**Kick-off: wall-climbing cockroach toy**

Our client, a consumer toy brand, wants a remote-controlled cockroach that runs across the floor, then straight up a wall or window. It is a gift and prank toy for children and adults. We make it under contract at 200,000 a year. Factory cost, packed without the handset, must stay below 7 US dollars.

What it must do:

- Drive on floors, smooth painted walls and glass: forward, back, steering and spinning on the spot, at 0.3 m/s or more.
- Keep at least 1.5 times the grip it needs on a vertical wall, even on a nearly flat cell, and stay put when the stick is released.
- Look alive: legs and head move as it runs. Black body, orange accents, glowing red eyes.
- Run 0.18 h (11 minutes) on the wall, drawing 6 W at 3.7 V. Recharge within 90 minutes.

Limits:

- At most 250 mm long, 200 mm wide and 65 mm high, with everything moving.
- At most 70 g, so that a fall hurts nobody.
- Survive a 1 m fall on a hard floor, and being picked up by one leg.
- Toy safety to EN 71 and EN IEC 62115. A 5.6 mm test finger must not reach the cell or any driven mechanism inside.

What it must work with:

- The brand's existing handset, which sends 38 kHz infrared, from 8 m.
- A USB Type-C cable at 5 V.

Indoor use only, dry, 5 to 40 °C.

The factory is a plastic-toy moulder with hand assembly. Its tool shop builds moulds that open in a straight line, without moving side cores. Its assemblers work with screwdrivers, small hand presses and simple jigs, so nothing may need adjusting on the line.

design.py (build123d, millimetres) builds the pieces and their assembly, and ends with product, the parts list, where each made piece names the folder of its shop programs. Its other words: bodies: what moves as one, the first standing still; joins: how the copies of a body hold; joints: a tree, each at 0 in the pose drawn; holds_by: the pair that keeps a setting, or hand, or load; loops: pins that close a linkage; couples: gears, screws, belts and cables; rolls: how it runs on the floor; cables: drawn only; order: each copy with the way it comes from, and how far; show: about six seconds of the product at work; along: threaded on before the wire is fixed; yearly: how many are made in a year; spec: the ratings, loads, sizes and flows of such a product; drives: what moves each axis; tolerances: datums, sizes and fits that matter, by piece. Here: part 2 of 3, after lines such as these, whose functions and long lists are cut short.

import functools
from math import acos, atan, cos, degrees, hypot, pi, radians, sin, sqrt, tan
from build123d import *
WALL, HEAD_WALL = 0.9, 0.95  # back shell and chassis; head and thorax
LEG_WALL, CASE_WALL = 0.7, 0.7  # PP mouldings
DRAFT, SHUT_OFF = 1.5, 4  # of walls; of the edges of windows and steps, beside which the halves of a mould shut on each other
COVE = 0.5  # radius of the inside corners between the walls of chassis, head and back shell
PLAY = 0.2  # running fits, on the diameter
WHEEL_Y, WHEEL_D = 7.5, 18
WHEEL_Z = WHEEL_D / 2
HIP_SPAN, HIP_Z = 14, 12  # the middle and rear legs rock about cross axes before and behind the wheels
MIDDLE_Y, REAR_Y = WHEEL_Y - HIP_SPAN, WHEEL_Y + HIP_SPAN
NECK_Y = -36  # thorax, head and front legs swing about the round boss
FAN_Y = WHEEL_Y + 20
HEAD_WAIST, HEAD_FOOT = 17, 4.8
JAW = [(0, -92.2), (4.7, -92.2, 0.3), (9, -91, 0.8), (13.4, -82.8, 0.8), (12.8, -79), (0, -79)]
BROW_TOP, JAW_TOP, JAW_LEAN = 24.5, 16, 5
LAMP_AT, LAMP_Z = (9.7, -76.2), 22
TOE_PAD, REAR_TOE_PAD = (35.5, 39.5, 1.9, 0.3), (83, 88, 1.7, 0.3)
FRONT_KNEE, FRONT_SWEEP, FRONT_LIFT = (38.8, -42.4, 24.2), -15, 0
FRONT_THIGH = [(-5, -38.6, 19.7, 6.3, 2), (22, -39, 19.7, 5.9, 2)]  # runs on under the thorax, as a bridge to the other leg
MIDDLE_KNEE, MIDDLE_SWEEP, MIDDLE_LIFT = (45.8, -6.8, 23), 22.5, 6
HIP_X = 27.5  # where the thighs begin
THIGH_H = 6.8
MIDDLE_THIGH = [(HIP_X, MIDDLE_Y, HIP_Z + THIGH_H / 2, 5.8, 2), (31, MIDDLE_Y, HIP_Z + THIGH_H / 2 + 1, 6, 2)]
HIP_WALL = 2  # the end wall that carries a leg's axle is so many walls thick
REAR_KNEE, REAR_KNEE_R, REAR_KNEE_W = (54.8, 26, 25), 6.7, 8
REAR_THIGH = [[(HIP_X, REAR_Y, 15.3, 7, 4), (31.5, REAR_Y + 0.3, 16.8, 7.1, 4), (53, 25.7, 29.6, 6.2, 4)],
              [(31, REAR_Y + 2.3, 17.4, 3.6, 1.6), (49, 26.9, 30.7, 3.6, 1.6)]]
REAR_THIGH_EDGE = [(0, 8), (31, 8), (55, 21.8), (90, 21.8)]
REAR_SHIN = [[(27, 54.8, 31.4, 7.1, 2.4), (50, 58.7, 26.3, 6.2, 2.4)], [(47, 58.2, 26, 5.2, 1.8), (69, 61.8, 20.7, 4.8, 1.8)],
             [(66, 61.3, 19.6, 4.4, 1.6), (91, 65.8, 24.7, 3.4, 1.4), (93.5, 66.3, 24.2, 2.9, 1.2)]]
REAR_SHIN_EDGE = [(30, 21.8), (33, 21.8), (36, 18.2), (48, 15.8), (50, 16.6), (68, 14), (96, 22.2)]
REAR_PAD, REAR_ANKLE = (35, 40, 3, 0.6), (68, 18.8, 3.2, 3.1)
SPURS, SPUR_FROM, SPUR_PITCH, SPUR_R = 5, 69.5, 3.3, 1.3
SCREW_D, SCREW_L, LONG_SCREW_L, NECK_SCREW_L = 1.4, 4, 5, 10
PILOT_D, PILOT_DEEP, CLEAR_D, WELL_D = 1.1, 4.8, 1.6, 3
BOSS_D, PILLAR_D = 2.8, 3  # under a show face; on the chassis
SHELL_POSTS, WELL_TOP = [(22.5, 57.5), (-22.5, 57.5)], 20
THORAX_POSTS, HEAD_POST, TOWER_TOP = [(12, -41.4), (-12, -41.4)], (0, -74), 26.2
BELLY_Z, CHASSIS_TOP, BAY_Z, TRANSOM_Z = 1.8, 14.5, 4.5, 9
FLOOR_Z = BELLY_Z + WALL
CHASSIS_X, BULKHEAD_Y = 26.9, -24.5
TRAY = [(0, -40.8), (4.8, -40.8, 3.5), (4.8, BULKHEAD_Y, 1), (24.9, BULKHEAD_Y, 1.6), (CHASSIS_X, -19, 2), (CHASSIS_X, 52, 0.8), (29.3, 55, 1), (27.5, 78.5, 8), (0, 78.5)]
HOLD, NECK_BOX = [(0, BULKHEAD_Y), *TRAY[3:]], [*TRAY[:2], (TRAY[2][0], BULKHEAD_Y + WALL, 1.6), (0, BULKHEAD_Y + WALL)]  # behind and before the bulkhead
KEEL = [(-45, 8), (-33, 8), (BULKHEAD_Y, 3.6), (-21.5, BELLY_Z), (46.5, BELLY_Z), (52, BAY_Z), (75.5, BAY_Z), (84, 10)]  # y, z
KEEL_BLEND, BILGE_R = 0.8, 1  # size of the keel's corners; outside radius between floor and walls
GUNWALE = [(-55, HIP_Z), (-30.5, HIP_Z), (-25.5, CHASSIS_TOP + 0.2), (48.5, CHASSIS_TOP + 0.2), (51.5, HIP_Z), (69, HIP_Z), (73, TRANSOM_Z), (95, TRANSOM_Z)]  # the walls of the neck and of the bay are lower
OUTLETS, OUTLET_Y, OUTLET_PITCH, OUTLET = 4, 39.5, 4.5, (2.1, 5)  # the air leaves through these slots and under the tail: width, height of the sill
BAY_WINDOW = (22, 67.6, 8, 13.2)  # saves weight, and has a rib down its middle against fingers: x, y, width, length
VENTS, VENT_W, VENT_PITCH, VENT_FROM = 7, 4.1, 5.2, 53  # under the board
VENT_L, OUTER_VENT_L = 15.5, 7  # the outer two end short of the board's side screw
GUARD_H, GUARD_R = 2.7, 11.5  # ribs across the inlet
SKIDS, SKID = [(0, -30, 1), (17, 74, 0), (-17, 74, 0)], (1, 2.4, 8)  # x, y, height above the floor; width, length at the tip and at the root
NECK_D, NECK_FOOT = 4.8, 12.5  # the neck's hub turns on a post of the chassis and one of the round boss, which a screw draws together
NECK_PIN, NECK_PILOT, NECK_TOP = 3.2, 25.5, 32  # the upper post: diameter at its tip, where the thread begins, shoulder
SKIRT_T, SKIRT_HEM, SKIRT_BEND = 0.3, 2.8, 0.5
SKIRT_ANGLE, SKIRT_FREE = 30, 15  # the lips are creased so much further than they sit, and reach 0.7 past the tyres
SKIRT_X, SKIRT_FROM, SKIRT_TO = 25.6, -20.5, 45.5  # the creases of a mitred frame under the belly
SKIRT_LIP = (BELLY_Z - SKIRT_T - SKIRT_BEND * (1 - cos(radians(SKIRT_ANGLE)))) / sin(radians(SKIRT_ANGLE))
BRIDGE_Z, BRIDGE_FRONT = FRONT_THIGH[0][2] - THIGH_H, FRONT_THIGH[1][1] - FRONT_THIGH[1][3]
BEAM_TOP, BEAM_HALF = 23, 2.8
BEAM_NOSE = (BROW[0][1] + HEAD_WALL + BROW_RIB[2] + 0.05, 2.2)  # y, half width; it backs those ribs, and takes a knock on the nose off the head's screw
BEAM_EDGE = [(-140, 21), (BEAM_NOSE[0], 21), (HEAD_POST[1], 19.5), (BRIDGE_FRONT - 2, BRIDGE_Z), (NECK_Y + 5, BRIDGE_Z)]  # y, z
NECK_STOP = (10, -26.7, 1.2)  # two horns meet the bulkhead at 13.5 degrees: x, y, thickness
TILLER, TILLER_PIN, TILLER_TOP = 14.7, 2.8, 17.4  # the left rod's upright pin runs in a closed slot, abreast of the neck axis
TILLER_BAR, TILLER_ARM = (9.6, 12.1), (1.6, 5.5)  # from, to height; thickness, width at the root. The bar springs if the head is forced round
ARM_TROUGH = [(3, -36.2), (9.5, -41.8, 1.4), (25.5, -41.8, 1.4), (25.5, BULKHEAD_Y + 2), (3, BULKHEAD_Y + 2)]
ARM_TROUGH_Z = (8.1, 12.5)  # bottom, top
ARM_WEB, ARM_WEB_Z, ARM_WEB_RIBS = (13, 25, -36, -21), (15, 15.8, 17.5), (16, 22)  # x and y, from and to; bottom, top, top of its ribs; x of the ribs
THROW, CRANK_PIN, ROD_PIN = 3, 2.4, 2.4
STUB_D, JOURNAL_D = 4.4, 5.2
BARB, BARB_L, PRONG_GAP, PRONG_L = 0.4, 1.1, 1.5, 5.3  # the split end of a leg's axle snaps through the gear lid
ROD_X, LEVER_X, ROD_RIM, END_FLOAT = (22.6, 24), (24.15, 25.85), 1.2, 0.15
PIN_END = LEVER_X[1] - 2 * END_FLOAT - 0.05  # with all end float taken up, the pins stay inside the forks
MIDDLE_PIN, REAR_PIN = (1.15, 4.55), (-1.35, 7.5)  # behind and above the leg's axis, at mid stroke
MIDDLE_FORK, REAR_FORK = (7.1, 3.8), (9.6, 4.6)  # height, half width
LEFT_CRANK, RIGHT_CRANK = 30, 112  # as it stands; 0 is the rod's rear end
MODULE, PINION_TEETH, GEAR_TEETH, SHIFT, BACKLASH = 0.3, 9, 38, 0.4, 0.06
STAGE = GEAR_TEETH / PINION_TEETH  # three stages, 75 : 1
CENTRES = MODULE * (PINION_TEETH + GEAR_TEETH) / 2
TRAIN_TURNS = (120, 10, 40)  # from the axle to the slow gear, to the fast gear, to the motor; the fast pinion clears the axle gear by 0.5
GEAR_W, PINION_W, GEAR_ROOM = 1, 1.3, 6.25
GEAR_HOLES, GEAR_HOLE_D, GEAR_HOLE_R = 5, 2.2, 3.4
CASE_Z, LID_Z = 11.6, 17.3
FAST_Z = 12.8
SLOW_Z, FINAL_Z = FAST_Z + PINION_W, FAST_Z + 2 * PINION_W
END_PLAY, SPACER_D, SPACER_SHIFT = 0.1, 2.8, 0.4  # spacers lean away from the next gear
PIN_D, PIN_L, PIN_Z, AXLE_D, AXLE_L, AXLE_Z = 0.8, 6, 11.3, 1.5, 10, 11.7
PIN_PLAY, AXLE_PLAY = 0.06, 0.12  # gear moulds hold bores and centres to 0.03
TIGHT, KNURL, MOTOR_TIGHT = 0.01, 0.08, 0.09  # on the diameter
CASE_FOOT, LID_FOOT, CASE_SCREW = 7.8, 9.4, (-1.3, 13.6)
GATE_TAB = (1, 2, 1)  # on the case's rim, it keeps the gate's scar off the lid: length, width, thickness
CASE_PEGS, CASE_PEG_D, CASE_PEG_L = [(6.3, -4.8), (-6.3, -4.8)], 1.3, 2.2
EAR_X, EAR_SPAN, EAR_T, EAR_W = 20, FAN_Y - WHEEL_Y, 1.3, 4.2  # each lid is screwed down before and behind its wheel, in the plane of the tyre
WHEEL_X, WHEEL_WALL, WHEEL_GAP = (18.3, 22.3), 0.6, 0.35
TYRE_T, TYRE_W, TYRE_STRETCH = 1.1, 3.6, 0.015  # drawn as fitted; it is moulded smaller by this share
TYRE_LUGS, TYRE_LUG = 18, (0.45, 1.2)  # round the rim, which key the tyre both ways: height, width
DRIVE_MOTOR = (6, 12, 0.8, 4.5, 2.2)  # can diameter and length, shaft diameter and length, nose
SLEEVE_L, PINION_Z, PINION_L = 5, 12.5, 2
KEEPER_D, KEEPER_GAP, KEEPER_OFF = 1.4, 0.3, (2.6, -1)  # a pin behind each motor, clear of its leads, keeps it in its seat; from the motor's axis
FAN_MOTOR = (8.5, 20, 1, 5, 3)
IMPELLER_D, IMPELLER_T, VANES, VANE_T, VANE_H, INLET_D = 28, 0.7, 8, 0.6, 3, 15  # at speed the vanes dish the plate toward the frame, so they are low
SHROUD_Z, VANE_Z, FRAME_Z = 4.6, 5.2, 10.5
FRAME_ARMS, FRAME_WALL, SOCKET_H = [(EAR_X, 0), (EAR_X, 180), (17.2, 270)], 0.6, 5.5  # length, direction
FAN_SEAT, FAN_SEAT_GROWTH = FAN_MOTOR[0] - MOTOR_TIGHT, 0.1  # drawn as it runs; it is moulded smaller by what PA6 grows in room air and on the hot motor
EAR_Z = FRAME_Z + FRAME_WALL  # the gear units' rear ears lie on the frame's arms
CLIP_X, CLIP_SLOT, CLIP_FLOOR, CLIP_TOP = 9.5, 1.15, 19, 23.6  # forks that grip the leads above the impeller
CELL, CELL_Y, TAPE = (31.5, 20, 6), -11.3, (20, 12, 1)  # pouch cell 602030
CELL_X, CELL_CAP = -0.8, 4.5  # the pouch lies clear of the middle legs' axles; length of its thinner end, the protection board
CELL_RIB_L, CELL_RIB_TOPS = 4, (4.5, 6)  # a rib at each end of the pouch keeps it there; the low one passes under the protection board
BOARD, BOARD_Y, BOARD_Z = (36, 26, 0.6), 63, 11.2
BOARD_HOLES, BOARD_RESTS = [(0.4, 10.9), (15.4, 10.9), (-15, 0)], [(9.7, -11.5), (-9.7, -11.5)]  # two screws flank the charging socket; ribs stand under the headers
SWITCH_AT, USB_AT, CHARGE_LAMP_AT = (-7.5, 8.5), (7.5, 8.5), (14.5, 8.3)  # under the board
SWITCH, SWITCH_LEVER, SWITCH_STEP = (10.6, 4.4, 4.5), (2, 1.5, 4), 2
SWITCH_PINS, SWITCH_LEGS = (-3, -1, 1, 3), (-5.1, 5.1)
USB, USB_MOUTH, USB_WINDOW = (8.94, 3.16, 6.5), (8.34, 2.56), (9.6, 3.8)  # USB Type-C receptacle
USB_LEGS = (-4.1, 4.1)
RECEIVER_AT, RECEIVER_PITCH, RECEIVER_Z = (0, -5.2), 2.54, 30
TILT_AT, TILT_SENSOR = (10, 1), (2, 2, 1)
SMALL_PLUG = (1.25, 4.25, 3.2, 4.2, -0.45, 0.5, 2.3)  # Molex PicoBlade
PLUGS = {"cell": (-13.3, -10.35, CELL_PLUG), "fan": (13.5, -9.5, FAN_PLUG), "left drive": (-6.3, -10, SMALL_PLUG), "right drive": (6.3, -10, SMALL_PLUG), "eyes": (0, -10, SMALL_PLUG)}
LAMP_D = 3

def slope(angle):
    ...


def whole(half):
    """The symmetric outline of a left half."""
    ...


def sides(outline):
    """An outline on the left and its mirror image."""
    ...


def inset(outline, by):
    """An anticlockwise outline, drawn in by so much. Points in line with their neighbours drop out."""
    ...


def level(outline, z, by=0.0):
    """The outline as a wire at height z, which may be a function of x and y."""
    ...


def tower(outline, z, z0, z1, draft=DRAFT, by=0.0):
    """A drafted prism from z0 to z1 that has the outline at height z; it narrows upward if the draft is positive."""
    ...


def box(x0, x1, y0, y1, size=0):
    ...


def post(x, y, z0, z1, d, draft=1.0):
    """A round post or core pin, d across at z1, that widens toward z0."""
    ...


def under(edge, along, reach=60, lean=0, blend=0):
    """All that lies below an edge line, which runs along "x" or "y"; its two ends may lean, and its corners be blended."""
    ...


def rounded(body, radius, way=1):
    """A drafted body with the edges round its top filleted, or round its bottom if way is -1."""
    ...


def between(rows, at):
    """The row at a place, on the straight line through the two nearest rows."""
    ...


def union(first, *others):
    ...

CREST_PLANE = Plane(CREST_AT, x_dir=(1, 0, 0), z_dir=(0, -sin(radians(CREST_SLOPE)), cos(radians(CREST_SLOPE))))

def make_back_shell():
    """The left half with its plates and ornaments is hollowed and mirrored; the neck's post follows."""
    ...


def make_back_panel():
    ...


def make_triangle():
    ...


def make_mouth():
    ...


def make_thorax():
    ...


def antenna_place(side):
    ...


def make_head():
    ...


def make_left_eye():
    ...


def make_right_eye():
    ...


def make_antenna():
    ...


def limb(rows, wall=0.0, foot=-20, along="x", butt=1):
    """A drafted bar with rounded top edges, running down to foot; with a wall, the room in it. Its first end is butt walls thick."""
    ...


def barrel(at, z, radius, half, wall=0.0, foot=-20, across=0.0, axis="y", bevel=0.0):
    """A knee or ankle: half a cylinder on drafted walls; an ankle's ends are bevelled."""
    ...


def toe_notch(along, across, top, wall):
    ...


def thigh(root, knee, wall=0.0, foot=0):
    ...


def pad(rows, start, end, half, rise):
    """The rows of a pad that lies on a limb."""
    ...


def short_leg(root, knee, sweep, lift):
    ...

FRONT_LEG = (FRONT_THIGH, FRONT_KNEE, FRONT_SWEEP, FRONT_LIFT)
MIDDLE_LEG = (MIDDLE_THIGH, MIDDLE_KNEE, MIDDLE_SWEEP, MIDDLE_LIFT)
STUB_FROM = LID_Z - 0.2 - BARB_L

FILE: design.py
def hip(y, pin, fork, inside):
    """Axle, forked lever and gusset of a rocking leg."""
    arm, half = fork
    slot, root = (ROD_PIN + PLAY) / 2, pin[1] - ROD_PIN / 2 - 0.3
    rows = [(-JOURNAL_D / 2 - 0.2, 1.4), (0, half), (root, half - 0.2), (arm, slot + 1)]  # above the axis, half width
    rib_rows = [(down, JOURNAL_D / 2 + down * slope(SHUT_OFF)) for down in (THIGH_H / 2, 0)]
    axle = Plane((0, y, HIP_Z), x_dir=(0, 1, 0), z_dir=(1, 0, 0))
    gusset = tower(box(HIP_X + 0.5, HIP_X + 7, y - LEG_WALL / 2, y + LEG_WALL / 2), HIP_Z - 2, HIP_Z - 3, HIP_Z + 10, -0.6)
    with BuildPart() as part:
        add([axle * post(0, 0, STUB_FROM + BARB_L, LEVER_X[0] + 0.5, STUB_D, 0), axle * post(0, 0, LEVER_X[0] + 0.5, HIP_X + 0.4, JOURNAL_D, 0)])
        add([axle * post(s * BARB, 0, STUB_FROM + BARB_L, STUB_FROM, STUB_D - 2 * BARB_L * slope(25), 25) for s in (1, -1)])
        with BuildSketch(Plane((STUB_FROM, y, HIP_Z))):
            SlotOverall(2 * PRONG_L, PRONG_GAP)
        extrude(amount=STUB_D, both=True, mode=Mode.SUBTRACT)
        add(Solid.make_loft([level(box(HIP_X - 0.3 + down * slope(1), HIP_X + 0.4, y - half, y + half), HIP_Z - down) for down, half in rib_rows], ruled=True))  # rib under the axle
        add(Solid.make_loft([level(box(*LEVER_X, y - half, y + half), HIP_Z + up, abs(up) * slope(0.6)) for up, half in rows], ruled=True))
        add(tower(box(LEVER_X[0] - 1, LEVER_X[1] + 1, y - slot, y + slot), HIP_Z + root, HIP_Z + root, HIP_Z + arm + 1, -0.8), mode=Mode.SUBTRACT)
        add((gusset & inside) - under([(HIP_X, HIP_Z - 2.8), (HIP_X + 2, HIP_Z - 2.8), (HIP_X + 7.5, HIP_Z + 9)], "x"))
    return part.part


def beam(wall=0.0, foot=BRIDGE_Z - 1):
    """The deep channel that runs forward from the hub to the head."""
    return limb([(y, 0, BEAM_TOP, half, 0.8) for y, half in (BEAM_NOSE, (HEAD_POST[1] - WELL_D, BEAM_HALF), (NECK_Y, BEAM_HALF))], wall, foot, "y")


def turret(at, foot, wall=0.0):
    """A hollow seat for a boss of the thorax or the head; with a wall, the well in it."""
    return post(*at, foot - 2 * wall, TOWER_TOP - wall, WELL_D + 2 * (LEG_WALL - wall), 0.6)


@functools.cache
def make_front_legs():
    """Both front legs and their bridge, with the hub of the neck, the slot that swings it, and the head's beam."""
    rear, top = FRONT_THIGH[1][1] + FRONT_THIGH[1][3], FRONT_THIGH[0][2]
    hub, upper_bore, slot = NECK_D + PLAY + 2 * LEG_WALL, NECK_PIN + PLAY + 0.05, (TILLER_PIN + PLAY) / 2
    inside = thigh(FRONT_THIGH, FRONT_KNEE, LEG_WALL / 2)
    ribs = [box(TILLER - LEG_WALL / 2, TILLER + LEG_WALL / 2, BRIDGE_FRONT, rear + 0.5), box(-1, BEAM_HALF + 0.3, BRIDGE_FRONT, rear + 2)]
    run = box(TILLER - slot - 0.4, TILLER + slot + 0.9, NECK_Y - slot, NECK_Y + slot, 1.2)
    stop_x, stop_y, stop_t = NECK_STOP
    horn = tower(box(stop_x - stop_t / 2, stop_x + stop_t / 2, rear - 0.3, stop_y), BRIDGE_Z, BRIDGE_Z, top - 2, 0.6)
    with BuildPart() as legs:
        add(short_leg(*FRONT_LEG))
        add(horn & under([(rear - 1, top - 2.5), (stop_y + 1, CHASSIS_TOP - 0.3)], "y"))
        add([tower(rib, BRIDGE_Z, BRIDGE_Z, top, -0.6) & inside for rib in ribs])
        add(turret(THORAX_POSTS[0], top - 1) - inside)
        add(turret(THORAX_POSTS[0], top - 1, LEG_WALL), mode=Mode.SUBTRACT)
        split(bisect_by=Plane.YZ, keep=Keep.TOP)
        mirror(about=Plane.YZ)
        low, high, crest = ARM_WEB_Z
        add(tower(box(*ARM_WEB), low, low, high) - inside)  # on the left only, over the rod's arm
        add([tower(box(x - LEG_WALL / 2, x + LEG_WALL / 2, ARM_WEB[2], ARM_WEB[3] - 1), high, low + 0.2, crest, 0.6) - inside for x in ARM_WEB_RIBS])
        add([beam() - under(BEAM_EDGE, "y"), turret(HEAD_POST, BEAM_TOP - 0.3)])
        add([beam(LEG_WALL, BRIDGE_Z - 2), turret(HEAD_POST, BEAM_TOP - 0.3, LEG_WALL)], mode=Mode.SUBTRACT)
        webs = [box(-BEAM_HALF, BEAM_HALF, *ends) for ends in ((BRIDGE_FRONT, BRIDGE_FRONT + LEG_WALL), (NECK_Y - hub / 2 - 0.2, NECK_Y))]  # across the beam, at the front wall and at the hub
        add([tower(web, BRIDGE_Z, BRIDGE_Z, BEAM_TOP, -0.6) & beam(LEG_WALL / 2) for web in webs])
        add([post(0, NECK_Y, top - LEG_WALL / 2, end, hub + 0.2, 0.6) for end in (NECK_FOOT, BEAM_TOP + 0.1)])
        add(post(0, NECK_Y, BEAM_TOP, NECK_TOP - PLAY, upper_bore + 0.15 + 2 * LEG_WALL, 3.5))
        add(tower([(x, rear + 1 if y > NECK_Y else y, size * (y < NECK_Y)) for x, y, size in run], BRIDGE_Z, BRIDGE_Z, top, -0.6, -LEG_WALL) & inside)
        add([post(0, NECK_Y, NECK_FOOT - 1, BEAM_TOP - LEG_WALL, NECK_D + PLAY - 0.05, 0.5), post(0, NECK_Y, NECK_TOP, BEAM_TOP - 1, upper_bore, 0.5)], mode=Mode.SUBTRACT)
        add([post(0, NECK_Y, NECK_FOOT - 0.1, NECK_FOOT + 0.5, NECK_D + PLAY, 30), post(0, NECK_Y, NECK_TOP, NECK_TOP - 0.7, upper_bore, 25)], mode=Mode.SUBTRACT)  # lead-ins
        add([tower(run, BRIDGE_Z + 1.5, BRIDGE_Z - 1, top - LEG_WALL - 0.1, 0.6), tower(run, BRIDGE_Z + 0.6, BRIDGE_Z - 0.1, BRIDGE_Z + 0.7, 30)], mode=Mode.SUBTRACT)
        with Locations(*THORAX_POSTS, HEAD_POST):
            Hole(CLEAR_D / 2, 30)
    return legs.part


@functools.cache
def make_left_middle_leg():
    with BuildPart() as leg:
        add(short_leg(*MIDDLE_LEG))
        add(hip(MIDDLE_Y, MIDDLE_PIN, MIDDLE_FORK, thigh(MIDDLE_THIGH, MIDDLE_KNEE, LEG_WALL / 2)))
    return leg.part


def rear_leg_body(wall=0.0, foot=0):
    x, y, z = REAR_KNEE
    at, height, radius, half = REAR_ANKLE
    along, across, top, _, _ = REAR_SHIN[-1][-1]
    body = union(barrel(y, z, REAR_KNEE_R, REAR_KNEE_W, wall, foot, x, "x"), *[limb(rows, wall, foot + 0.1 * (k + 1), butt=1 if k else HIP_WALL) for k, rows in enumerate(REAR_THIGH)],
                 *[limb(rows, wall, foot + 0.1 * (k + 3), "y") for k, rows in enumerate(REAR_SHIN)], limb(pad(REAR_SHIN[0], *REAR_PAD), wall, z - wall, "y"),
                 barrel(at, height, radius, half, wall, foot + 0.6, between(REAR_SHIN[1], at)[1], "x", 1.1 - wall / 2))
    return body - Rot(0, 0, 90) * toe_notch(along, -across, top, wall)


def rear_leg_underside():
    x, y, z = REAR_KNEE
    corner = REAR_SHIN_EDGE[1][0] + 0.5
    thigh_side = under(REAR_THIGH_EDGE, "x") & tower(box(0, 90, 0, corner), 0, -20, 40, 0)
    thigh_side -= Solid.make_cylinder(REAR_KNEE_R, 30, Plane((x + REAR_KNEE_W - 1.2 * LEG_WALL - 0.1, y, z), z_dir=(1, 0, 0)))
    return [thigh_side, under(REAR_SHIN_EDGE, "y", 90, SHUT_OFF) & tower(box(0, 90, corner - 0.3, 110), 19, -20, 40, SHUT_OFF)]


@functools.cache
def make_left_rear_leg():
    toe = pad(REAR_SHIN[-1], *REAR_TOE_PAD)
    with BuildPart() as leg:
        add(rear_leg_body())
        add(limb(toe, foot=toe[0][2] - 1.5, along="y"))
        for k in range(3):  # ribs across the thigh
            bar = [(u, between(REAR_THIGH[1], u)[1], between(REAR_THIGH[1], u)[2] + 0.35, 2.4, 0.5) for u in (37.5 + 2 * k, 38.7 + 2 * k)]
            add(limb(bar, foot=bar[0][2] - 2))
        for k in range(SPURS):
            v, across, top, half, _ = between(REAR_SHIN[2], SPUR_FROM + k * SPUR_PITCH)
            add([post(across + s * (half + 0.1), v, top - 8, top - 2.4, 2 * SPUR_R - 0.5, 4) for s in (1, -1)])
        add(rear_leg_body(LEG_WALL, -1), mode=Mode.SUBTRACT)
        add(rear_leg_underside(), mode=Mode.SUBTRACT)
        add(hip(REAR_Y, REAR_PIN, REAR_FORK, rear_leg_body(LEG_WALL / 2)))
    return leg.part


def other_side(left):
    with BuildPart() as right:
        add(left)
        mirror(about=Plane.YZ, mode=Mode.REPLACE)
    return right.part


def make_right_middle_leg():
    return other_side(make_left_middle_leg())


def make_right_rear_leg():
    return other_side(make_left_rear_leg())


# ---------------------------------------------------------------- chassis and skirts
def tray(wall=0.0, top=CHASSIS_TOP, outline=TRAY):
    """The outside of the chassis; with a wall, the room in it or in a part of it."""
    inner = inset([*KEEL, (KEEL[-1][0], 30), (KEEL[0][0], 30)], wall)[:-2]
    keel = [(y + 0.3 * wall * (1 if y < 0 else -1), z) for y, z, _ in inner]  # the slopes carry neck and bay, and are a little thicker
    return tower(whole(outline), HIP_Z, 0, top, -1, wall) - under(keel, "y", blend=KEEL_BLEND)


def chassis_notches():
    """Half bearings for the legs' axles, air outlets, the left rod's guide, and all above the lower walls."""
    r, (width, sill), top = (JOURNAL_D + PLAY) / 2, OUTLET, CHASSIS_TOP + 2
    flare = (top - sill) * slope(SHUT_OFF)
    with BuildPart() as notches:
        with BuildSketch(Plane.YZ):
            with Locations((MIDDLE_Y, HIP_Z), (REAR_Y, HIP_Z)):
                Circle(r)
                Polygon((-r, 0), (r, 0), (r + 1.2, top - HIP_Z), (-r - 1.2, top - HIP_Z), align=None)
            with Locations((OUTLET_Y, 0)), GridLocations(OUTLET_PITCH, 0, OUTLETS, 1):
                Polygon((-width / 2, sill), (width / 2, sill), (width / 2 + flare, top), (-width / 2 - flare, top), align=None)
        extrude(amount=CHASSIS_X + 3, both=True)
        add(tower(box(-CHASSIS_X - 0.3, CHASSIS_X + 0.3, -20, 60), sill, sill - 1, top + 1, -SHUT_OFF), mode=Mode.INTERSECT)
        Box(2 * CHASSIS_X - 4, 200, 40, mode=Mode.SUBTRACT)
        guide = box(ROD_X[0] - 2 * END_FLOAT, ROD_X[1] + 2 * END_FLOAT, BULKHEAD_Y - 1, BULKHEAD_Y + 2)
        add(tower(guide, TILLER_BAR[0], TILLER_BAR[0] - 0.4, top, -SHUT_OFF))
        add([tower(outline, HIP_Z, TRANSOM_Z - 1, top, -3) - under(GUNWALE, "y") for outline in (box(-8, 8, -50, BULKHEAD_Y), box(-50, 50, OUTLET_Y + 8, 94))])
    return notches.part


def frame_feet():
    return [(length * cos(radians(turn)), FAN_Y + length * sin(radians(turn))) for length, turn in FRAME_ARMS]


def on_board(at, z=0.0):
    return (at[0], BOARD_Y + at[1], BOARD_Z + z)


def rib(start, end, z0, z1):
    """A rib of the chassis, from one point of the floor to another."""
    along = Vector(end) - Vector(start)
    return Plane(start, x_dir=along, z_dir=(0, 0, 1)) * tower(box(0, along.length, -WALL / 2, WALL / 2), z1, z0, z1, 0.6)


def pillar(x, y, z, d):
    """A boss of the chassis, d across at its top z, with a cove at its foot."""
    floor = WALL + (BAY_Z if y > VENT_FROM else BELLY_Z)
    r = d / 2 + (z - floor) * slope(0.5)
    outline = Face(Wire.make_polygon([(u, 0, w) for u, w in ((0, floor - 0.2), (r + COVE + 0.02, floor - 0.2), (r + COVE + 0.02, floor), (r, floor), (d / 2, z), (0, z))]))
    return Pos(x, y) * Solid.revolve(outline.fillet_2d(COVE, [outline.vertices().sort_by_distance((r, 0, floor))[0]]), 360, Axis.Z)


def skid(x, y, z):
    width, tip, root = SKID
    rows = [(z, width / 4, tip / 4), (z + 0.3, width / 2, tip / 2), (KEEL[0][1] + WALL, width / 2 + 0.1, root / 2)]  # height, half width, half length
    return Solid.make_loft([level(box(x - w, x + w, y - length, y + length, 0.8 * w), up) for up, w, length in rows], ruled=True)


def wells(wall=0.0):
    """The hollow posts that the back shell is screwed to; with a wall, the rooms in them."""
    return [post(x, y, 0, WELL_TOP - wall, NECK_D - 2 * wall, 0.5) for x, y in (*SHELL_POSTS, (0, NECK_Y))]


def guard():
    """Three deep ribs across the inlet, which bear a thumb."""
    bar = tower(box(-GUARD_R, GUARD_R, -WALL / 2, WALL / 2), SHROUD_Z - GUARD_H, SHROUD_Z - GUARD_H, SHROUD_Z, -1)
    bar -= under([(-GUARD_R - 1, SHROUD_Z - 0.4), (-INLET_D / 2, SHROUD_Z - GUARD_H - 0.01), (INLET_D / 2, SHROUD_Z - GUARD_H - 0.01), (GUARD_R + 1, SHROUD_Z - 0.4)], "x")
    return [Pos(0, FAN_Y) * Rot(0, 0, turn) * bar for turn in (0, 60, 120)]


@functools.cache
def make_chassis():
    inlet, shroud, core = INLET_D / 2, IMPELLER_D / 2 + 0.3, tray(WALL / 2, WELL_TOP + 1)
    ears = [(s * EAR_X, WHEEL_Y + t * EAR_SPAN) for t in (-1, 1) for s in (1, -1)]
    seats = [on_board(at)[:2] for at in BOARD_HOLES]
    bosses = [*[(*at, EAR_Z) for at in ears[:2]], *[(*at, FRAME_Z) for at in frame_feet()], *[(*at, BOARD_Z) for at in seats]]
    ribs = [rib((x, y), (x * 1.4, y), BELLY_Z, 7) for x, y in ears]  # tie the bosses to the walls
    ribs += [rib((x, y), (x, y + 6), BAY_Z, TRANSOM_Z) for x, y in seats[:2]]
    ribs += [rib((x, y - 1.2), (x, y + 1.2), BELLY_Z, z) for x, y, z in map(on_board, BOARD_RESTS)]
    ribs += [rib((-6, NECK_Y), (6, NECK_Y), BELLY_Z, NECK_FOOT), rib((0, NECK_Y), (0, BULKHEAD_Y + WALL / 2), BELLY_Z, NECK_FOOT)]  # brace the neck's post
    cell_ends = (CELL_X - CELL[0] / 2 + CELL_CAP - PLAY - WALL / 2, CELL_X + CELL[0] / 2 + PLAY + WALL / 2)
    ribs += [rib((x, CELL_Y - CELL_RIB_L), (x, CELL_Y), BELLY_Z, z) for x, z in zip(cell_ends, CELL_RIB_TOPS)]
    with BuildPart() as chassis:
        add(rounded(tray(), BILGE_R, -1))
        add([rounded(tray(WALL, 20, outline), COVE, -1) for outline in (HOLD, NECK_BOX)], mode=Mode.SUBTRACT)
        add(chassis_notches(), mode=Mode.SUBTRACT)
        add(post(0, FAN_Y, 0, 3, 2 * shroud + 1.6, 0), mode=Mode.SUBTRACT)
        with BuildSketch(Plane.XZ.offset(-FAN_Y)) as bell:  # bell mouth under the impeller
            with BuildLine():
                Polyline((inlet + WALL, SHROUD_Z - WALL), (shroud - 0.4, SHROUD_Z - WALL), (shroud + 0.4, BELLY_Z), (shroud + 2, BELLY_Z), (shroud + 2, FLOOR_Z), (shroud + 1.35, FLOOR_Z), (shroud + 0.3, SHROUD_Z), (inlet, SHROUD_Z))
                RadiusArc((inlet, SHROUD_Z), (inlet + WALL, SHROUD_Z - WALL), -WALL)
            make_face()
            fillet([bell.vertices().sort_by_distance(at)[0] for at in ((shroud - 0.4, SHROUD_Z - WALL), (shroud + 1.35, FLOOR_Z))], COVE)
        revolve(axis=Axis((0, FAN_Y, 0), (0, 0, 1)))
        add([*guard(), *[skid(*at) - core for at in SKIDS]])
        low, high = ARM_TROUGH_Z
        add(tower(ARM_TROUGH, high, low, high, -1) - tower(ARM_TROUGH, high, low + WALL, high + 1, -1, WALL) - core)
        add([*[pillar(*at, PILLAR_D) for at in bosses], *[pillar(*at, WELL_TOP, NECK_D) for at in SHELL_POSTS]])
        add([part & core for part in (*ribs, wells()[-1])])
        add([*wells(WALL), *[post(x, y, z, z - PILOT_DEEP, PILOT_D, 0) for x, y, z in bosses]], mode=Mode.SUBTRACT)
        with Locations(*SHELL_POSTS, (0, NECK_Y)):
            Hole(CLEAR_D / 2, WELL_TOP)
        with BuildSketch(Plane.XY.offset(FLOOR_Z)):  # ribs that locate the gear units
            with Locations(*[(s * (CASE_Z + LID_Z - 2) / 2, WHEEL_Y + t * (CASE_FOOT + 0.1 + WALL / 2)) for s in (1, -1) for t in (1, -1)]):
                Rectangle(2, WALL)
            with Locations(*[(s * (CASE_Z - 0.1 - WALL / 2), WHEEL_Y + t * 5.5) for s in (1, -1) for t in (1, -1)]):
                Rectangle(WALL, 2)
            with Locations(*[(s * (LID_Z + CASE_WALL + 0.1 + WALL / 2), WHEEL_Y + t * (LID_FOOT - 0.2)) for s in (1, -1) for t in (1, -1)]):
                Rectangle(WALL, 1.6)  # keep the lids' feet shut, clear of the tyres
        extrude(amount=0.9)
        slot_r = WHEEL_D / 2 + WHEEL_GAP
        with BuildSketch(Plane.YZ.offset(LID_Z + CASE_WALL), Plane.YZ.offset(-WHEEL_X[1] - WHEEL_GAP)):  # the slots hug the wheels, and leak through 10 mm2 each
            with Locations((WHEEL_Y, WHEEL_Z)):
                Circle(slot_r)
                Rectangle(2 * sqrt(slot_r**2 - (WHEEL_Z - BELLY_Z - 0.4) ** 2), 2 * slot_r)
        extrude(amount=WHEEL_X[1] + WHEEL_GAP - LID_Z - CASE_WALL, mode=Mode.SUBTRACT)
        with BuildSketch(Plane.XY.offset(BAY_Z - 0.1)):
            with Locations(on_board(SWITCH_AT)[:2]):
                RectangleRounded(SWITCH_LEVER[0] + 2 * SWITCH_STEP + 1, SWITCH_LEVER[1] + 1, 0.4)
            with Locations(on_board(USB_AT)[:2]):
                SlotOverall(*USB_WINDOW)
            with Locations(*[(s * BAY_WINDOW[0] + t * (BAY_WINDOW[2] + WALL) / 4, BAY_WINDOW[1]) for s in (1, -1) for t in (1, -1)]):
                RectangleRounded((BAY_WINDOW[2] - WALL) / 2, BAY_WINDOW[3], 1.7)
            for k in range(VENTS):
                length = VENT_L if 0 < k < VENTS - 1 else OUTER_VENT_L
                with Locations(((k - VENTS // 2) * VENT_PITCH, VENT_FROM + length / 2)):
                    RectangleRounded(VENT_W, length, 1)
            with Locations(on_board(CHARGE_LAMP_AT)[:2]):
                Circle(0.75)
        extrude(amount=WALL + 0.2, mode=Mode.SUBTRACT)
    return chassis.part


def crease_point(radius, turn, on=0):
    """A point on the crease of a skirt, or so far on along its lip."""
    return (radius * sin(turn) + on * cos(turn), SKIRT_BEND + SKIRT_T - radius * cos(turn) + on * sin(turn))


def skirt(length):
    """A fabric strip, so long at its crease and mitred at both ends: a hem that is stuck on, and a lip bent up from it."""
    turn, inner, outer = radians(SKIRT_ANGLE), SKIRT_BEND, SKIRT_BEND + SKIRT_T
    with BuildPart() as strip:
        with BuildSketch(Plane.YZ):
            with BuildLine():
                Polyline(crease_point(inner, 0), (-SKIRT_HEM, SKIRT_T), (-SKIRT_HEM, 0), crease_point(outer, 0))
                Polyline(crease_point(outer, turn), crease_point(outer, turn, SKIRT_LIP), crease_point(inner, turn, SKIRT_LIP), crease_point(inner, turn))
                for radius in (inner, outer):
                    ThreePointArc(*[crease_point(radius, share * turn) for share in (0, 0.5, 1)])
            make_face()
        extrude(amount=length, both=True)
        for s in (1, -1):
            split(bisect_by=Plane((s * length / 2, 0, 0), z_dir=(-s, 1, 0)))
    return strip.part


def make_side_skirt():
    return skirt(SKIRT_TO - SKIRT_FROM)


def make_end_skirt():
    return skirt(2 * SKIRT_X)


# ---------------------------------------------------------------- gear units
def teeth(count, shift):
    """An involute outline, 20 degrees, with a tooth on +x."""
    pitch, pressure = MODULE * count / 2, radians(20)
    base, tip, root = pitch * cos(pressure), pitch + MODULE * (min(shift, 0.3) + 1), pitch + MODULE * (shift - 1.25)
    involute = lambda r: tan(acos(min(base / r, 1))) - acos(min(base / r, 1))
    half = lambda r: (MODULE * (pi / 2 + 2 * shift * tan(pressure)) - BACKLASH / 2) / (2 * pitch) + involute(pitch) - involute(r)
    point = lambda r, turn: Vector(r * cos(turn), r * sin(turn))
    start, edges = max(base, root), []
    for k in range(count):
        turn, step = 2 * pi * k / count, 2 * pi / count
        for s in (-1, 1):
            edges.append(Edge.make_three_point_arc(*[point(r, turn + s * half(r)) for r in (start, (start + tip) / 2, tip)]))
            edges += [Edge.make_line(*[point(r, turn + s * half(start)) for r in (root, start)])] if start > root else []
        edges.append(Edge.make_line(point(tip, turn - half(tip)), point(tip, turn + half(tip))))
        edges.append(Edge.make_line(point(root, turn + half(start)), point(root, turn + step - half(start))))
    return Face(Wire(edges))


def bored(d, z0, z1, draft=0.0):
    """A bore with a lead-in at z0."""
    way = 0.2 if z1 > z0 else -0.2
    return post(0, 0, z0 - way, z1 + way, d, draft) + post(0, 0, z0 - way / 2, z0 + way, d, 35)


def motor_seat(d, mouth, floor, land=3):
    """A socket for a motor can. It grips over a straight land at its floor; from there it opens with draft, and three ribs steady the can."""
    way = 1 if floor > mouth else -1
    ribs = [Rot(0, 0, turn) * tower(box(0, d, -0.4, 0.4), floor, floor, mouth + 0.6 * way, way) for turn in (90, 210, 330)]
    return post(0, 0, mouth - way, floor - way * land, d - MOTOR_TIGHT, 1.5).cut(*ribs) + post(0, 0, mouth, floor, d - MOTOR_TIGHT, 0)

def spacer(at, away, z0, z1):
    lean = (Vector(at) - Vector(away)).normalized() * SPACER_SHIFT
    return post(at[0] + lean.X, at[1] + lean.Y, z0, z1, SPACER_D)


def make_motor_pinion():
    with BuildPart() as pinion:
        extrude(teeth(PINION_TEETH, SHIFT), amount=PINION_L, dir=(0, 0, 1))
        add(bored(DRIVE_MOTOR[2] - TIGHT, 0, PINION_L), mode=Mode.SUBTRACT)
    return pinion.part


@functools.cache
def make_step_gear():
    with BuildPart() as gear:
        extrude(teeth(GEAR_TEETH, -SHIFT), amount=GEAR_W, dir=(0, 0, 1))
        extrude(teeth(PINION_TEETH, SHIFT), amount=GEAR_W + PINION_W, dir=(0, 0, 1))
        add(bored(PIN_D + PIN_PLAY, 0, GEAR_W + PINION_W), mode=Mode.SUBTRACT)
        with PolarLocations(GEAR_HOLE_R, GEAR_HOLES, 180):
            Hole(GEAR_HOLE_D / 2, GEAR_W)
    return gear.part


@functools.cache
def make_axle_gear():
    top = LID_Z - END_PLAY - FINAL_Z
    with BuildPart() as gear:
        extrude(teeth(GEAR_TEETH, -SHIFT), amount=GEAR_W, dir=(0, 0, 1))
        add(post(0, 0, GEAR_W, top, AXLE_D + 2.5))  # hub, which runs on the lid
        add(bored(AXLE_D - TIGHT, 0, top), mode=Mode.SUBTRACT)
        with PolarLocations(GEAR_HOLE_R + 0.2, GEAR_HOLES, 180):
            Hole(GEAR_HOLE_D / 2 - 0.3, GEAR_W)  # smaller, for the hub's grip
    return gear.part


def train():
    """Centres of the axle, the slow gear, the fast gear and the motor."""
    centres = [(0, 0)]
    for turn in TRAIN_TURNS:
        centres.append((centres[-1][0] + CENTRES * cos(radians(turn)), centres[-1][1] + CENTRES * sin(radians(turn))))
    return centres


def case_lobes():
    """The clover leaf round the gears: centre and diameter of each lobe."""
    *gears, motor = train()
    return [*[(at, 2 * (GEAR_ROOM + CASE_WALL)) for at in gears], (motor, DRIVE_MOTOR[0] + 2 * CASE_WALL + 0.5), (CASE_SCREW, BOSS_D)]


def gate_tab():
    (x, y), d = case_lobes()[3]
    length, width, thick = GATE_TAB
    return tower(box(x + d / 2 - CASE_WALL / 2, x + d / 2 + length, y - width / 2, y + width / 2), LID_Z, LID_Z - thick, LID_Z, -3)


def case_foot():
    """The opening under the axle gear, which the chassis floor closes."""
    floor, inside = FLOOR_Z - WHEEL_Z, CASE_Z + CASE_WALL
    return tower(box(-3.6, 3.6, floor - 1, floor + 2), inside, inside, LID_Z + 1, -SHUT_OFF)


@functools.cache
def make_gear_case():
    axle, slow, fast, motor = train()
    floor, inside = FLOOR_Z - WHEEL_Z, CASE_Z + CASE_WALL
    can, sleeve = DRIVE_MOTOR[0], CASE_Z - SLEEVE_L
    with BuildPart() as case:
        add([*[post(*at, LID_Z, CASE_Z, d) for at, d in case_lobes()], gate_tab()])
        add(tower(box(-CASE_FOOT, CASE_FOOT, floor - 2, -3, 0.8), LID_Z, CASE_Z, LID_Z, -1))
        add(tower(box(-20, 20, floor - 5, floor), LID_Z, CASE_Z - 1, LID_Z + 1, 0.7), mode=Mode.SUBTRACT)
        add([post(*at, LID_Z + 1, inside, 2 * GEAR_ROOM) for at in (axle, slow, fast)] + [post(*motor, LID_Z + 1, inside, can), case_foot()], mode=Mode.SUBTRACT)
        add([post(*at, CASE_Z - 1, LID_Z - CASE_PEG_L - 0.3 - CASE_WALL, CASE_PEG_D + 0.1, 2) for at in CASE_PEGS], mode=Mode.SUBTRACT)  # cores the corners
        add([spacer(slow, fast, inside, SLOW_Z - END_PLAY), post(*fast, inside, FAST_Z - END_PLAY, SPACER_D), post(*axle, inside, FAST_Z - END_PLAY, BOSS_D)])
        add(post(*motor, CASE_Z, sleeve, can + 2 * CASE_WALL + 0.1))
        add(Pos(*motor) * motor_seat(can, sleeve, CASE_Z), mode=Mode.SUBTRACT)
        add(post(KEEPER_OFF[0] - motor[0], KEEPER_OFF[1] + motor[1], CASE_Z, DRIVE_MOTOR[1] - CASE_Z + KEEPER_GAP, KEEPER_D, 0.8))  # behind the other unit's motor
        add([post(*at, CASE_Z, PIN_Z - 0.1 - CASE_WALL, PIN_D + 2 * CASE_WALL, 5) for at in (slow, fast)])  # the pins stand in blind holes
        add([post(*at, PIN_Z - 0.1, LID_Z, PIN_D - TIGHT, 0) for at in (slow, fast)], mode=Mode.SUBTRACT)
        add([post(*at, CASE_Z - 1, LID_Z, d, 0) for at, d in ((motor, 4), (axle, AXLE_D + AXLE_PLAY))], mode=Mode.SUBTRACT)
        add([post(*at, LID_Z + 1, LID_Z - CASE_PEG_L - 0.3, CASE_PEG_D + PLAY / 2, 0) for at in CASE_PEGS], mode=Mode.SUBTRACT)
        add(post(*CASE_SCREW, inside, LID_Z + 1, PILOT_D, 0), mode=Mode.SUBTRACT)
    return case.part


@functools.cache
def make_gear_lid():
    axle, slow, fast, _ = train()
    floor, hip_up, ear = FLOOR_Z - WHEEL_Z, HIP_Z - WHEEL_Z, EAR_Z - WHEEL_Z
    hips, end = [(s * HIP_SPAN, hip_up) for s in (1, -1)], EAR_SPAN + EAR_W / 2
    boss, stack, face = STUB_D + PLAY + 2 * CASE_WALL, GEAR_W + PINION_W + END_PLAY, ROD_X[0] - END_FLOAT
    wing = [(LID_FOOT, floor), (LID_FOOT, floor + 1.2), (CASE_FOOT + 0.5, -2.5), (HIP_SPAN, hip_up - 2.5), (HIP_SPAN + 2, ear), (end, ear), (end, ear + EAR_T), (HIP_SPAN, hip_up + 2.9), (9, 7)]
    with BuildPart() as lid:
        with BuildSketch(Plane.XY.offset(LID_Z)):
            for at, d in case_lobes():
                with Locations(at):
                    Circle(d / 2)
            Polygon(*whole(wing), align=None)
            with Locations((0, floor - 2)):
                Rectangle(20, 4, mode=Mode.SUBTRACT)
        extrude(amount=CASE_WALL)
        add([post(*at, LID_Z, face, boss) for at in hips])
        add([tower(outline, LID_Z + CASE_WALL, LID_Z + CASE_WALL, EAR_X + 1.7, 0.6) for outline in sides(box(HIP_SPAN + 2.4, end, ear, ear + EAR_T))])  # forked ears
        with BuildSketch(Plane.XZ.offset(-ear + 1)):
            with Locations((EAR_SPAN, EAR_X + 2), (-EAR_SPAN, EAR_X + 2)):
                SlotCenterToCenter(4, CLEAR_D, rotation=90)
        extrude(amount=-EAR_T - 2, mode=Mode.SUBTRACT)
        add([spacer(fast, axle, LID_Z, FAST_Z + stack), post(*slow, LID_Z, SLOW_Z + stack, 2)])
        add([post(*at, LID_Z, LID_Z - CASE_PEG_L, CASE_PEG_D, 0) for at in CASE_PEGS])
        add([Pos(*at) * bored(STUB_D + PLAY, face, LID_Z, 0.6) for at in hips], mode=Mode.SUBTRACT)
        add([post(*at, CASE_Z, PIN_Z + PIN_L + 0.1, PIN_D + PIN_PLAY, 0) for at in (slow, fast)], mode=Mode.SUBTRACT)
        Hole((AXLE_D + AXLE_PLAY) / 2, 30)
        with Locations(CASE_SCREW):
            Hole(CLEAR_D / 2, 30)
    return lid.part


WHEEL_W, RIM_R = WHEEL_X[1] - WHEEL_X[0], WHEEL_D / 2 - TYRE_T


def tyre_lugs():
    height, width = TYRE_LUG
    return [Rot(0, 0, 360 * k / TYRE_LUGS) * Solid.make_box(height + 0.3, width, width, Plane((RIM_R - 0.3, -width / 2, (WHEEL_W - width) / 2))) for k in range(TYRE_LUGS)]


@functools.cache
def make_wheel():
    thrust, web = LID_Z + CASE_WALL + END_PLAY - WHEEL_X[0], WHEEL_W - WHEEL_WALL - 0.1  # the hub runs on the lid
    with BuildPart() as wheel:
        with BuildSketch(Plane.XZ):
            Polygon((0, thrust), (1.6, thrust), (1.65, web), (RIM_R - WHEEL_WALL - 0.05, web), (RIM_R - WHEEL_WALL, 0), (RIM_R - 0.2, 0), (RIM_R, 0.2),
                    (RIM_R, WHEEL_W - 0.2), (RIM_R - 0.2, WHEEL_W), (0, WHEEL_W), align=None)
        revolve(axis=Axis.Z)
        with PolarLocations(4.2, 4, 72, 288):
            Hole(1.5, 10)  # these stay above the floor of the chassis, and let no air by
        add(tyre_lugs())
        add([post(THROW, 0, WHEEL_W, ROD_X[1] - WHEEL_X[0], CRANK_PIN, 0), tower(box(1, THROW + 2, -0.4, 0.4), web - 1.5, web - 1.5, web, -1)])  # crank pin, and a rib behind it
        chamfer(wheel.edges().group_by(Axis.Z)[-1], 0.3)
        add(bored(AXLE_D - TIGHT, thrust, WHEEL_W), mode=Mode.SUBTRACT)
    return wheel.part


@functools.cache
def make_tyre():
    with BuildPart() as tyre:
        with BuildSketch(Plane.XZ):
            with Locations((RIM_R + TYRE_T / 2, WHEEL_W / 2)):
                Rectangle(TYRE_T, TYRE_W)
        revolve(axis=Axis.Z)
        fillet(tyre.edges().filter_by(GeomType.CIRCLE).group_by(SortBy.RADIUS)[-1], 0.4)
        add(tyre_lugs(), mode=Mode.SUBTRACT)
    return tyre.part


TILLER_FOOT = TILLER_BAR[1] + (ROD_X[0] - TILLER) * slope(3)  # the arm's top rises to the pin; the mould shuts beside it


def rod(tiller):
    """The left rod at mid stroke. It rides on the legs' axles; the crank pin runs in its upright slot."""
    run, rim, r = 2 * THROW + 0.6, 2 * ROD_RIM, TILLER_PIN / 2
    pins = [(y + back, HIP_Z + up) for y, (back, up) in ((MIDDLE_Y, MIDDLE_PIN), (REAR_Y, REAR_PIN))]
    (low, high), (thick, root) = TILLER_BAR, TILLER_ARM
    with BuildPart() as part:
        with BuildSketch(Plane.YZ.offset(ROD_X[0])):
            with Locations((WHEEL_Y, HIP_Z)):
                Rectangle(2 * HIP_SPAN, rim)
            if tiller:
                Polygon((NECK_Y - r - 0.2, low), (MIDDLE_Y - THROW, low), (MIDDLE_Y - THROW, high), (NECK_Y - r - 0.2, high), align=None)
            for y, z in pins:
                Polygon((y - 3, HIP_Z), (y + 3, HIP_Z), (y + ROD_PIN / 2 + 0.2, z), (y - ROD_PIN / 2 - 0.2, z), align=None)
                with Locations((y, z)):
                    Circle(ROD_PIN / 2 + 0.2)
            for grown, mode in ((rim, Mode.ADD), (0, Mode.SUBTRACT)):
                with Locations((MIDDLE_Y, HIP_Z), (REAR_Y, HIP_Z)):
                    SlotCenterToCenter(run, STUB_D + PLAY + grown, mode=mode)
                with Locations((WHEEL_Y, WHEEL_Z)):
                    SlotCenterToCenter(run, CRANK_PIN + PLAY + grown, rotation=90, mode=mode)
        extrude(amount=ROD_X[1] - ROD_X[0])
        with BuildSketch(Plane.YZ.offset(ROD_X[1])):
            with Locations(*pins):
                Circle(ROD_PIN / 2)
        extrude(amount=PIN_END - ROD_X[1])
        chamfer(part.edges().group_by(Axis.X)[-1], 0.3)
        if tiller:
            ends = [(TILLER, NECK_Y - r, NECK_Y + r, TILLER_FOOT - thick, TILLER_FOOT), (ROD_X[0], NECK_Y - r - 0.2, NECK_Y - r + root, high - thick, high)]
            add(Solid.make_loft([Wire.make_polygon([(x, y0, z0), (x, y1, z0), (x, y1, z1), (x, y0, z1)]) for x, y0, y1, z0, z1 in ends], ruled=True))
            add([post(TILLER, NECK_Y, TILLER_FOOT - thick, TILLER_TOP - 2, TILLER_PIN, 0), post(TILLER, NECK_Y, TILLER_TOP - 2, TILLER_TOP, TILLER_PIN - 4 * slope(25), 25)])  # its point finds the slot
    return part.part


def make_left_rod():
    return rod(True)


def make_right_rod():
    return other_side(rod(False))


# ---------------------------------------------------------------- fan
@functools.cache
def make_impeller():
    tip, eye_r = IMPELLER_D / 2 - 0.2, INLET_D / 2 - 1.5
    hub = EAR_Z - FAN_MOTOR[3] - VANE_Z
    with BuildPart() as impeller:
        with Locations((0, 0, VANE_H + IMPELLER_T / 2)):
            Cylinder(IMPELLER_D / 2, IMPELLER_T)
        for k in range(VANES):  # swept back
            start, end = Vector(eye_r, 0), Vector(tip - 0.3, 0).rotate(Axis.Z, -28)
            place = Rot(0, 0, 360 * k / VANES) * Plane(start, x_dir=end - start, z_dir=(0, 0, 1)).location
            add(place * tower(box(0, (end - start).length, -VANE_T / 2, VANE_T / 2), 0, 0, VANE_H, -0.6))
        add(post(0, 0, VANE_H, hub, 2.4, 8))
        add(bored(FAN_MOTOR[2] - TIGHT, VANE_H + IMPELLER_T, hub), mode=Mode.SUBTRACT)
    return impeller.part


@functools.cache
def make_fan_frame(seat=FAN_SEAT):
    can, floor, top = FAN_MOTOR[0], CLIP_FLOOR - FRAME_Z, CLIP_TOP - FRAME_Z
    feet = [(x, y - FAN_Y) for x, y in frame_feet()]
    with BuildPart() as frame:
        with BuildSketch():
            for length, turn in FRAME_ARMS:
                with PolarLocations(length / 2, 1, turn):
                    SlotCenterToCenter(length, PILLAR_D)
        extrude(amount=FRAME_WALL)
        add([post(*at, FRAME_WALL, -0.5, PILLAR_D + PLAY + 2 * FRAME_WALL) for at in feet])  # cups, which find the bosses
        add([post(*at, -1, 0, PILLAR_D + PLAY / 2, 15) for at in feet], mode=Mode.SUBTRACT)
        add(post(0, 0, 0, FRAME_WALL + SOCKET_H, can + 2 * FRAME_WALL + 0.1, 0.6))
        for length, turn in FRAME_ARMS:  # gussets
            gusset = tower(box(can / 2 + 0.3, length - 3.2, -FRAME_WALL / 2, FRAME_WALL / 2), 4, FRAME_WALL, 5, 0.6)
            add(Rot(0, 0, turn) * gusset.split(Plane((length - 3.2, 0, FRAME_WALL + 0.5), z_dir=(0.25, 0, 1)), Keep.BOTTOM))
        for x in (CLIP_X, -CLIP_X):
            add(tower(box(x - 1.4, x + 1.4, -0.35, 0.35), top, FRAME_WALL, top, 0.6))
            add(tower(box(x - CLIP_SLOT / 2, x + CLIP_SLOT / 2, -0.7, 0.7), floor + 2, floor, top + 1, -0.5), mode=Mode.SUBTRACT)
        add(bored(seat, FRAME_WALL + SOCKET_H, FRAME_WALL + 0.2), mode=Mode.SUBTRACT)
        Hole(FAN_MOTOR[4] / 2 + 0.2, 5)
        with Locations(*feet):
            Hole(CLEAR_D / 2, 5)
    return frame.part


# ---------------------------------------------------------------- electrics and bought parts
UP, DOWN = (Align.CENTER, Align.CENTER, Align.MIN), (Align.CENTER, Align.CENTER, Align.MAX)


def board_holes():
    """Drilled holes for the leads of switch, charging socket, receiver and headers: x, y, diameter."""
    rows = [(SWITCH_AT, SWITCH_PINS, 0.9), (SWITCH_AT, SWITCH_LEGS, 1.3), (USB_AT, USB_LEGS, 0.9), (RECEIVER_AT, (-RECEIVER_PITCH, 0, RECEIVER_PITCH), 0.8)]
    rows += [((x, y + behind), (-pitch / 2, pitch / 2), hole) for x, y, (pitch, _, _, _, behind, hole, _) in PLUGS.values()]
    return [(x + along, y, d) for (x, y), places, d in rows for along in places]


def make_board():
    with BuildPart() as board:
        with BuildSketch():
            RectangleRounded(BOARD[0], BOARD[1], 1.5)
            with Locations(*BOARD_HOLES):
                Circle(CLEAR_D / 2, mode=Mode.SUBTRACT)
            for x, y, d in board_holes():
                with Locations((x, y)):
                    Circle(d / 2, mode=Mode.SUBTRACT)
        extrude(amount=BOARD[2])
    return board.part


def make_motor_can(d, length, shaft, _, nose):
    with BuildPart() as can:
        Cylinder(d / 2, length, align=DOWN)
        fillet(can.edges().group_by(Axis.Z)[-1], 0.4)
        Cylinder(nose / 2, 0.5, align=UP)
        with Locations((0, 0, 0.5)):
            Hole(shaft / 2 + 0.03, length - 1.5)
    return can.part


def knurl(d, z0, z1):
    """A straight knurl, whose ridges bite into the plastic that is pressed over it."""
    ridges = round(10 * d)
    corners = [Vector((d + (-KNURL if k % 2 else KNURL)) / 2, 0, z0).rotate(Axis.Z, 180 * k / ridges) for k in range(2 * ridges)]
    return Solid.extrude(Face(Wire.make_polygon(corners)), (0, 0, z1 - z0))


def make_motor_shaft(motor, knurled):
    _, length, d, out, _ = motor
    with BuildPart() as shaft:
        with Locations((0, 0, out)):
            Cylinder(d / 2, out + length - 3, align=DOWN)
        chamfer(shaft.edges().group_by(Axis.Z)[-1], 0.1)
        add(knurl(d, *knurled))
    return shaft.part


def make_axle():
    with BuildPart() as axle:
        add(make_pin(AXLE_D, AXLE_L))
        add([knurl(AXLE_D, FINAL_Z + 0.1 - AXLE_Z, LID_Z - 0.3 - AXLE_Z), knurl(AXLE_D, WHEEL_X[0] + 0.3 - AXLE_Z, AXLE_L - 0.3)])  # under the gear and under the wheel
    return axle.part


def make_cell():
    with BuildPart() as cell:
        with Locations((CELL_CAP / 2, 0, 0)):
            Box(CELL[0] - CELL_CAP, CELL[1], CELL[2], align=UP)
        fillet(cell.edges().filter_by(Axis.X), 1.8)
        with Locations(((CELL_CAP - CELL[0]) / 2, 0, CELL[2] / 2)):
            Box(CELL_CAP, CELL[1] - 1.5, 3.6)  # protection board, under tape
    return cell.part


def make_tape():
    with BuildPart() as tape:
        Box(*TAPE, align=UP)
    return tape.part


def make_switch_body():
    length, width, height = SWITCH
    with BuildPart() as body:
        Box(length - 0.4, width - 0.4, height, align=UP)  # base
        with Locations((0, 0, height)):
            Box(length, width, height - 0.8, align=DOWN)  # steel frame folded round it
            Box(SWITCH_LEVER[0] + 2 * SWITCH_STEP + 0.2, SWITCH_LEVER[1] + 0.2, 2, mode=Mode.SUBTRACT)
        with Locations(*[(x, 0, -1.2) for x in SWITCH_PINS]):
            Box(0.6, 0.4, 4)
        with Locations(*[(x, 0, -1) for x in SWITCH_LEGS]):
            Box(0.3, 1.1, 4)
    return body.part


def make_switch_lever():
    with BuildPart() as lever:
        with Locations((-SWITCH_STEP, 0, SWITCH[2] - 0.95)):
            Box(SWITCH_LEVER[0], SWITCH_LEVER[1], SWITCH_LEVER[2] + 0.95, align=UP)
    return lever.part


def make_usb_socket():
    with BuildPart() as socket:
        with BuildSketch():
            SlotOverall(*USB[:2])
        extrude(amount=USB[2])
        with BuildSketch(Plane.XY.offset(USB[2])):
            SlotOverall(*USB_MOUTH)
        extrude(amount=-5.5, mode=Mode.SUBTRACT)
        Box(6.7, 0.7, USB[2] - 1, align=UP)
        with Locations(*[(x, 0) for x in USB_LEGS]):
            Box(0.3, 0.7, 1.3, align=DOWN)
    return socket.part


def make_receiver():
    height = RECEIVER_Z - BOARD_Z - BOARD[2]
    with BuildPart() as receiver:
        with Locations((0, 2.6, height)):
            Box(5, 6.95, 2.8, align=UP)
            with Locations((0, 0.6, 2.8)):
                Sphere(2)
        with Locations(*[(k * RECEIVER_PITCH, 0, height) for k in (-1, 0, 1)]):
            Box(0.5, 0.4, height + 2, align=DOWN)
    return receiver.part


def make_tilt_sensor():
    with BuildPart() as sensor:
        Box(*TILT_SENSOR, align=UP)
    return sensor.part


def make_socket(pitch, length, width, height, behind, hole, tail):
    with BuildPart() as socket:
        Box(length, width, height, align=UP)
        with Locations((0, 0, 1.2)):
            Box(length - 1, width - 1, height, align=UP, mode=Mode.SUBTRACT)
            with Locations((0, width / 2, 0)):
                Box(1.2, 1.2, height, align=UP, mode=Mode.SUBTRACT)  # keyway
        with Locations((-pitch / 2, behind), (pitch / 2, behind)):
            Box(0.64 * hole, 0.64 * hole, tail, align=DOWN)
    return socket.part


def make_plug(_, length, width, height, *__):
    with BuildPart() as plug:
        with Locations((0, 0, 1.2)):
            Box(length - 1 + 2 * TIGHT, width - 1 + 2 * TIGHT, height - 1.2, align=UP)
            with Locations((0, width / 2 - 0.5, 0)):
                Box(1, 1, height - 1.2, align=UP)
        with Locations((0, 0, height)):
            Box(length, width - 1, 1, align=UP)
    return plug.part


def make_lamp():
    with BuildPart() as lamp:
        Cylinder(1.9, 1, align=UP)
        Cylinder(LAMP_D / 2, 3.66, align=UP)
        with Locations((0, 0, 3.66)):
            Sphere(LAMP_D / 2)
        with Locations((1.25, 0), (-1.25, 0)):
            Box(0.5, 0.5, 4, align=DOWN)
    return lamp.part


def make_screw(d, length):
    head, high = 1.9 * d, 0.82 * d
    with BuildPart() as screw:
        with BuildSketch(Plane.XZ):
            Polygon((0, -length), (0.1 * d, -length), (d / 2, 0.8 * d - length), (d / 2, 0), (head / 2, 0), (head / 2, 0.58 * high), (0.34 * head, high), (0, high), align=None)
        revolve(axis=Axis.Z)
        with Locations((0, 0, high)):
            for turn in (0, 90):
                Box(d, 0.22 * d, high, rotation=(0, 0, turn), mode=Mode.SUBTRACT)
    return screw.part


def make_pin(d, length):
    with BuildPart() as pin:
        Cylinder(d / 2, length, align=UP)
        chamfer(pin.edges().filter_by(GeomType.CIRCLE), d / 10)
    return pin.part


# ---------------------------------------------------------------- where everything stands
SIDES = {"left": 1, "right": -1}
CRANK = {1: LEFT_CRANK, -1: RIGHT_CRANK}


def stroke(side):
    """How far a rod stands behind its middle."""
    return THROW * cos(radians(CRANK[side]))


def hip_angle(pin, at):
    return -degrees(atan((at + pin[0]) / pin[1]))


def neck_angle(at):
    return degrees(atan(at / TILLER))


def hip_place(y, pin, side):
    return Pos(0, y, HIP_Z) * Rot(hip_angle(pin, stroke(side)), 0, 0) * Pos(0, -y, -HIP_Z)


def unit(side):
    """The frame of a gear unit: the same pieces serve both sides, turned half round."""
    return Plane((0, WHEEL_Y, WHEEL_Z), x_dir=(0, side, 0), z_dir=(side, 0, 0)).location


def gear_place(side, k, z):
    """The place of shaft k of the train, turned so that its teeth mesh with those before it."""
    turn = 0
    for line in TRAIN_TURNS[:k]:
        turn = line + 180 + 180 / PINION_TEETH - (turn - line) * STAGE
    return unit(side) * Pos(*train()[k], z) * Rot(0, 0, turn % 360)


def wheel_place(side):
    return unit(side) * Pos(0, 0, WHEEL_X[0]) * Rot(0, 0, 90 - side * (90 - CRANK[side]))


def spot(place, *point):
    return [round(v, 3) for v in (place * Pos(*point)).position]


NECK = Pos(0, NECK_Y) * Rot(0, 0, neck_angle(stroke(1))) * Pos(0, -NECK_Y)
FAN_FACE = Pos(0, FAN_Y, EAR_Z) * Rot(180, 0, 0)
BOARD_TOP = BOARD[2]
UPWARD = Rot(180, 0, 0)

if __name__ == "__main__":
    screw, long_screw = make_screw(SCREW_D, SCREW_L), make_screw(SCREW_D, LONG_SCREW_L)
    drive_can, drive_shaft = make_motor_can(*DRIVE_MOTOR), make_motor_shaft(DRIVE_MOTOR, (PINION_Z + 0.2 - CASE_Z, PINION_Z + PINION_L - 0.1 - CASE_Z))
    pinion, tyre, gear_pin, axle = make_motor_pinion(), make_tyre(), make_pin(PIN_D, PIN_L), make_axle()
    side_skirt, end_skirt, lamp = make_side_skirt(), make_end_skirt(), make_lamp()
    small_socket, small_plug = make_socket(*SMALL_PLUG), make_plug(*SMALL_PLUG)
    plug_places = [Pos(on_board(at, BOARD_TOP)) for at in PLUGS.values()]
    both = (1, -1)
    assembly = Compound(children=[
        Pos() * make_chassis(),  # Chassis-1
        Pos() * make_back_shell(),  # Back shell-1
        Pos() * make_back_panel(),  # Back panel-1
        CREST_PLANE.location * make_triangle(),  # Triangle-1
        NECK * make_thorax(),  # Thorax-1
        NECK * make_head(),  # Head-1
        NECK * make_left_eye(),  # Left eye-1
        NECK * make_right_eye(),  # Right eye-1
        NECK * Pos(0, JAW[0][1], HEAD_FOOT) * Rot(90 - JAW_LEAN, 0, 0) * make_mouth(),  # Mouth-1
        *[NECK * antenna_place(s) * make_antenna() for s in both],  # Antenna
        *[NECK * Pos(s * LAMP_AT[0], LAMP_AT[1], LAMP_Z - 1) * lamp for s in both],  # Eye lamp
        NECK * make_front_legs(),  # Front legs-1
        hip_place(MIDDLE_Y, MIDDLE_PIN, 1) * make_left_middle_leg(),  # Left middle leg-1
        hip_place(MIDDLE_Y, MIDDLE_PIN, -1) * make_right_middle_leg(),  # Right middle leg-1
        hip_place(REAR_Y, REAR_PIN, 1) * make_left_rear_leg(),  # Left rear leg-1
        hip_place(REAR_Y, REAR_PIN, -1) * make_right_rear_leg(),  # Right rear leg-1
        Pos(0, stroke(1)) * make_left_rod(),  # Left rod-1
        Pos(0, stroke(-1)) * make_right_rod(),  # Right rod-1
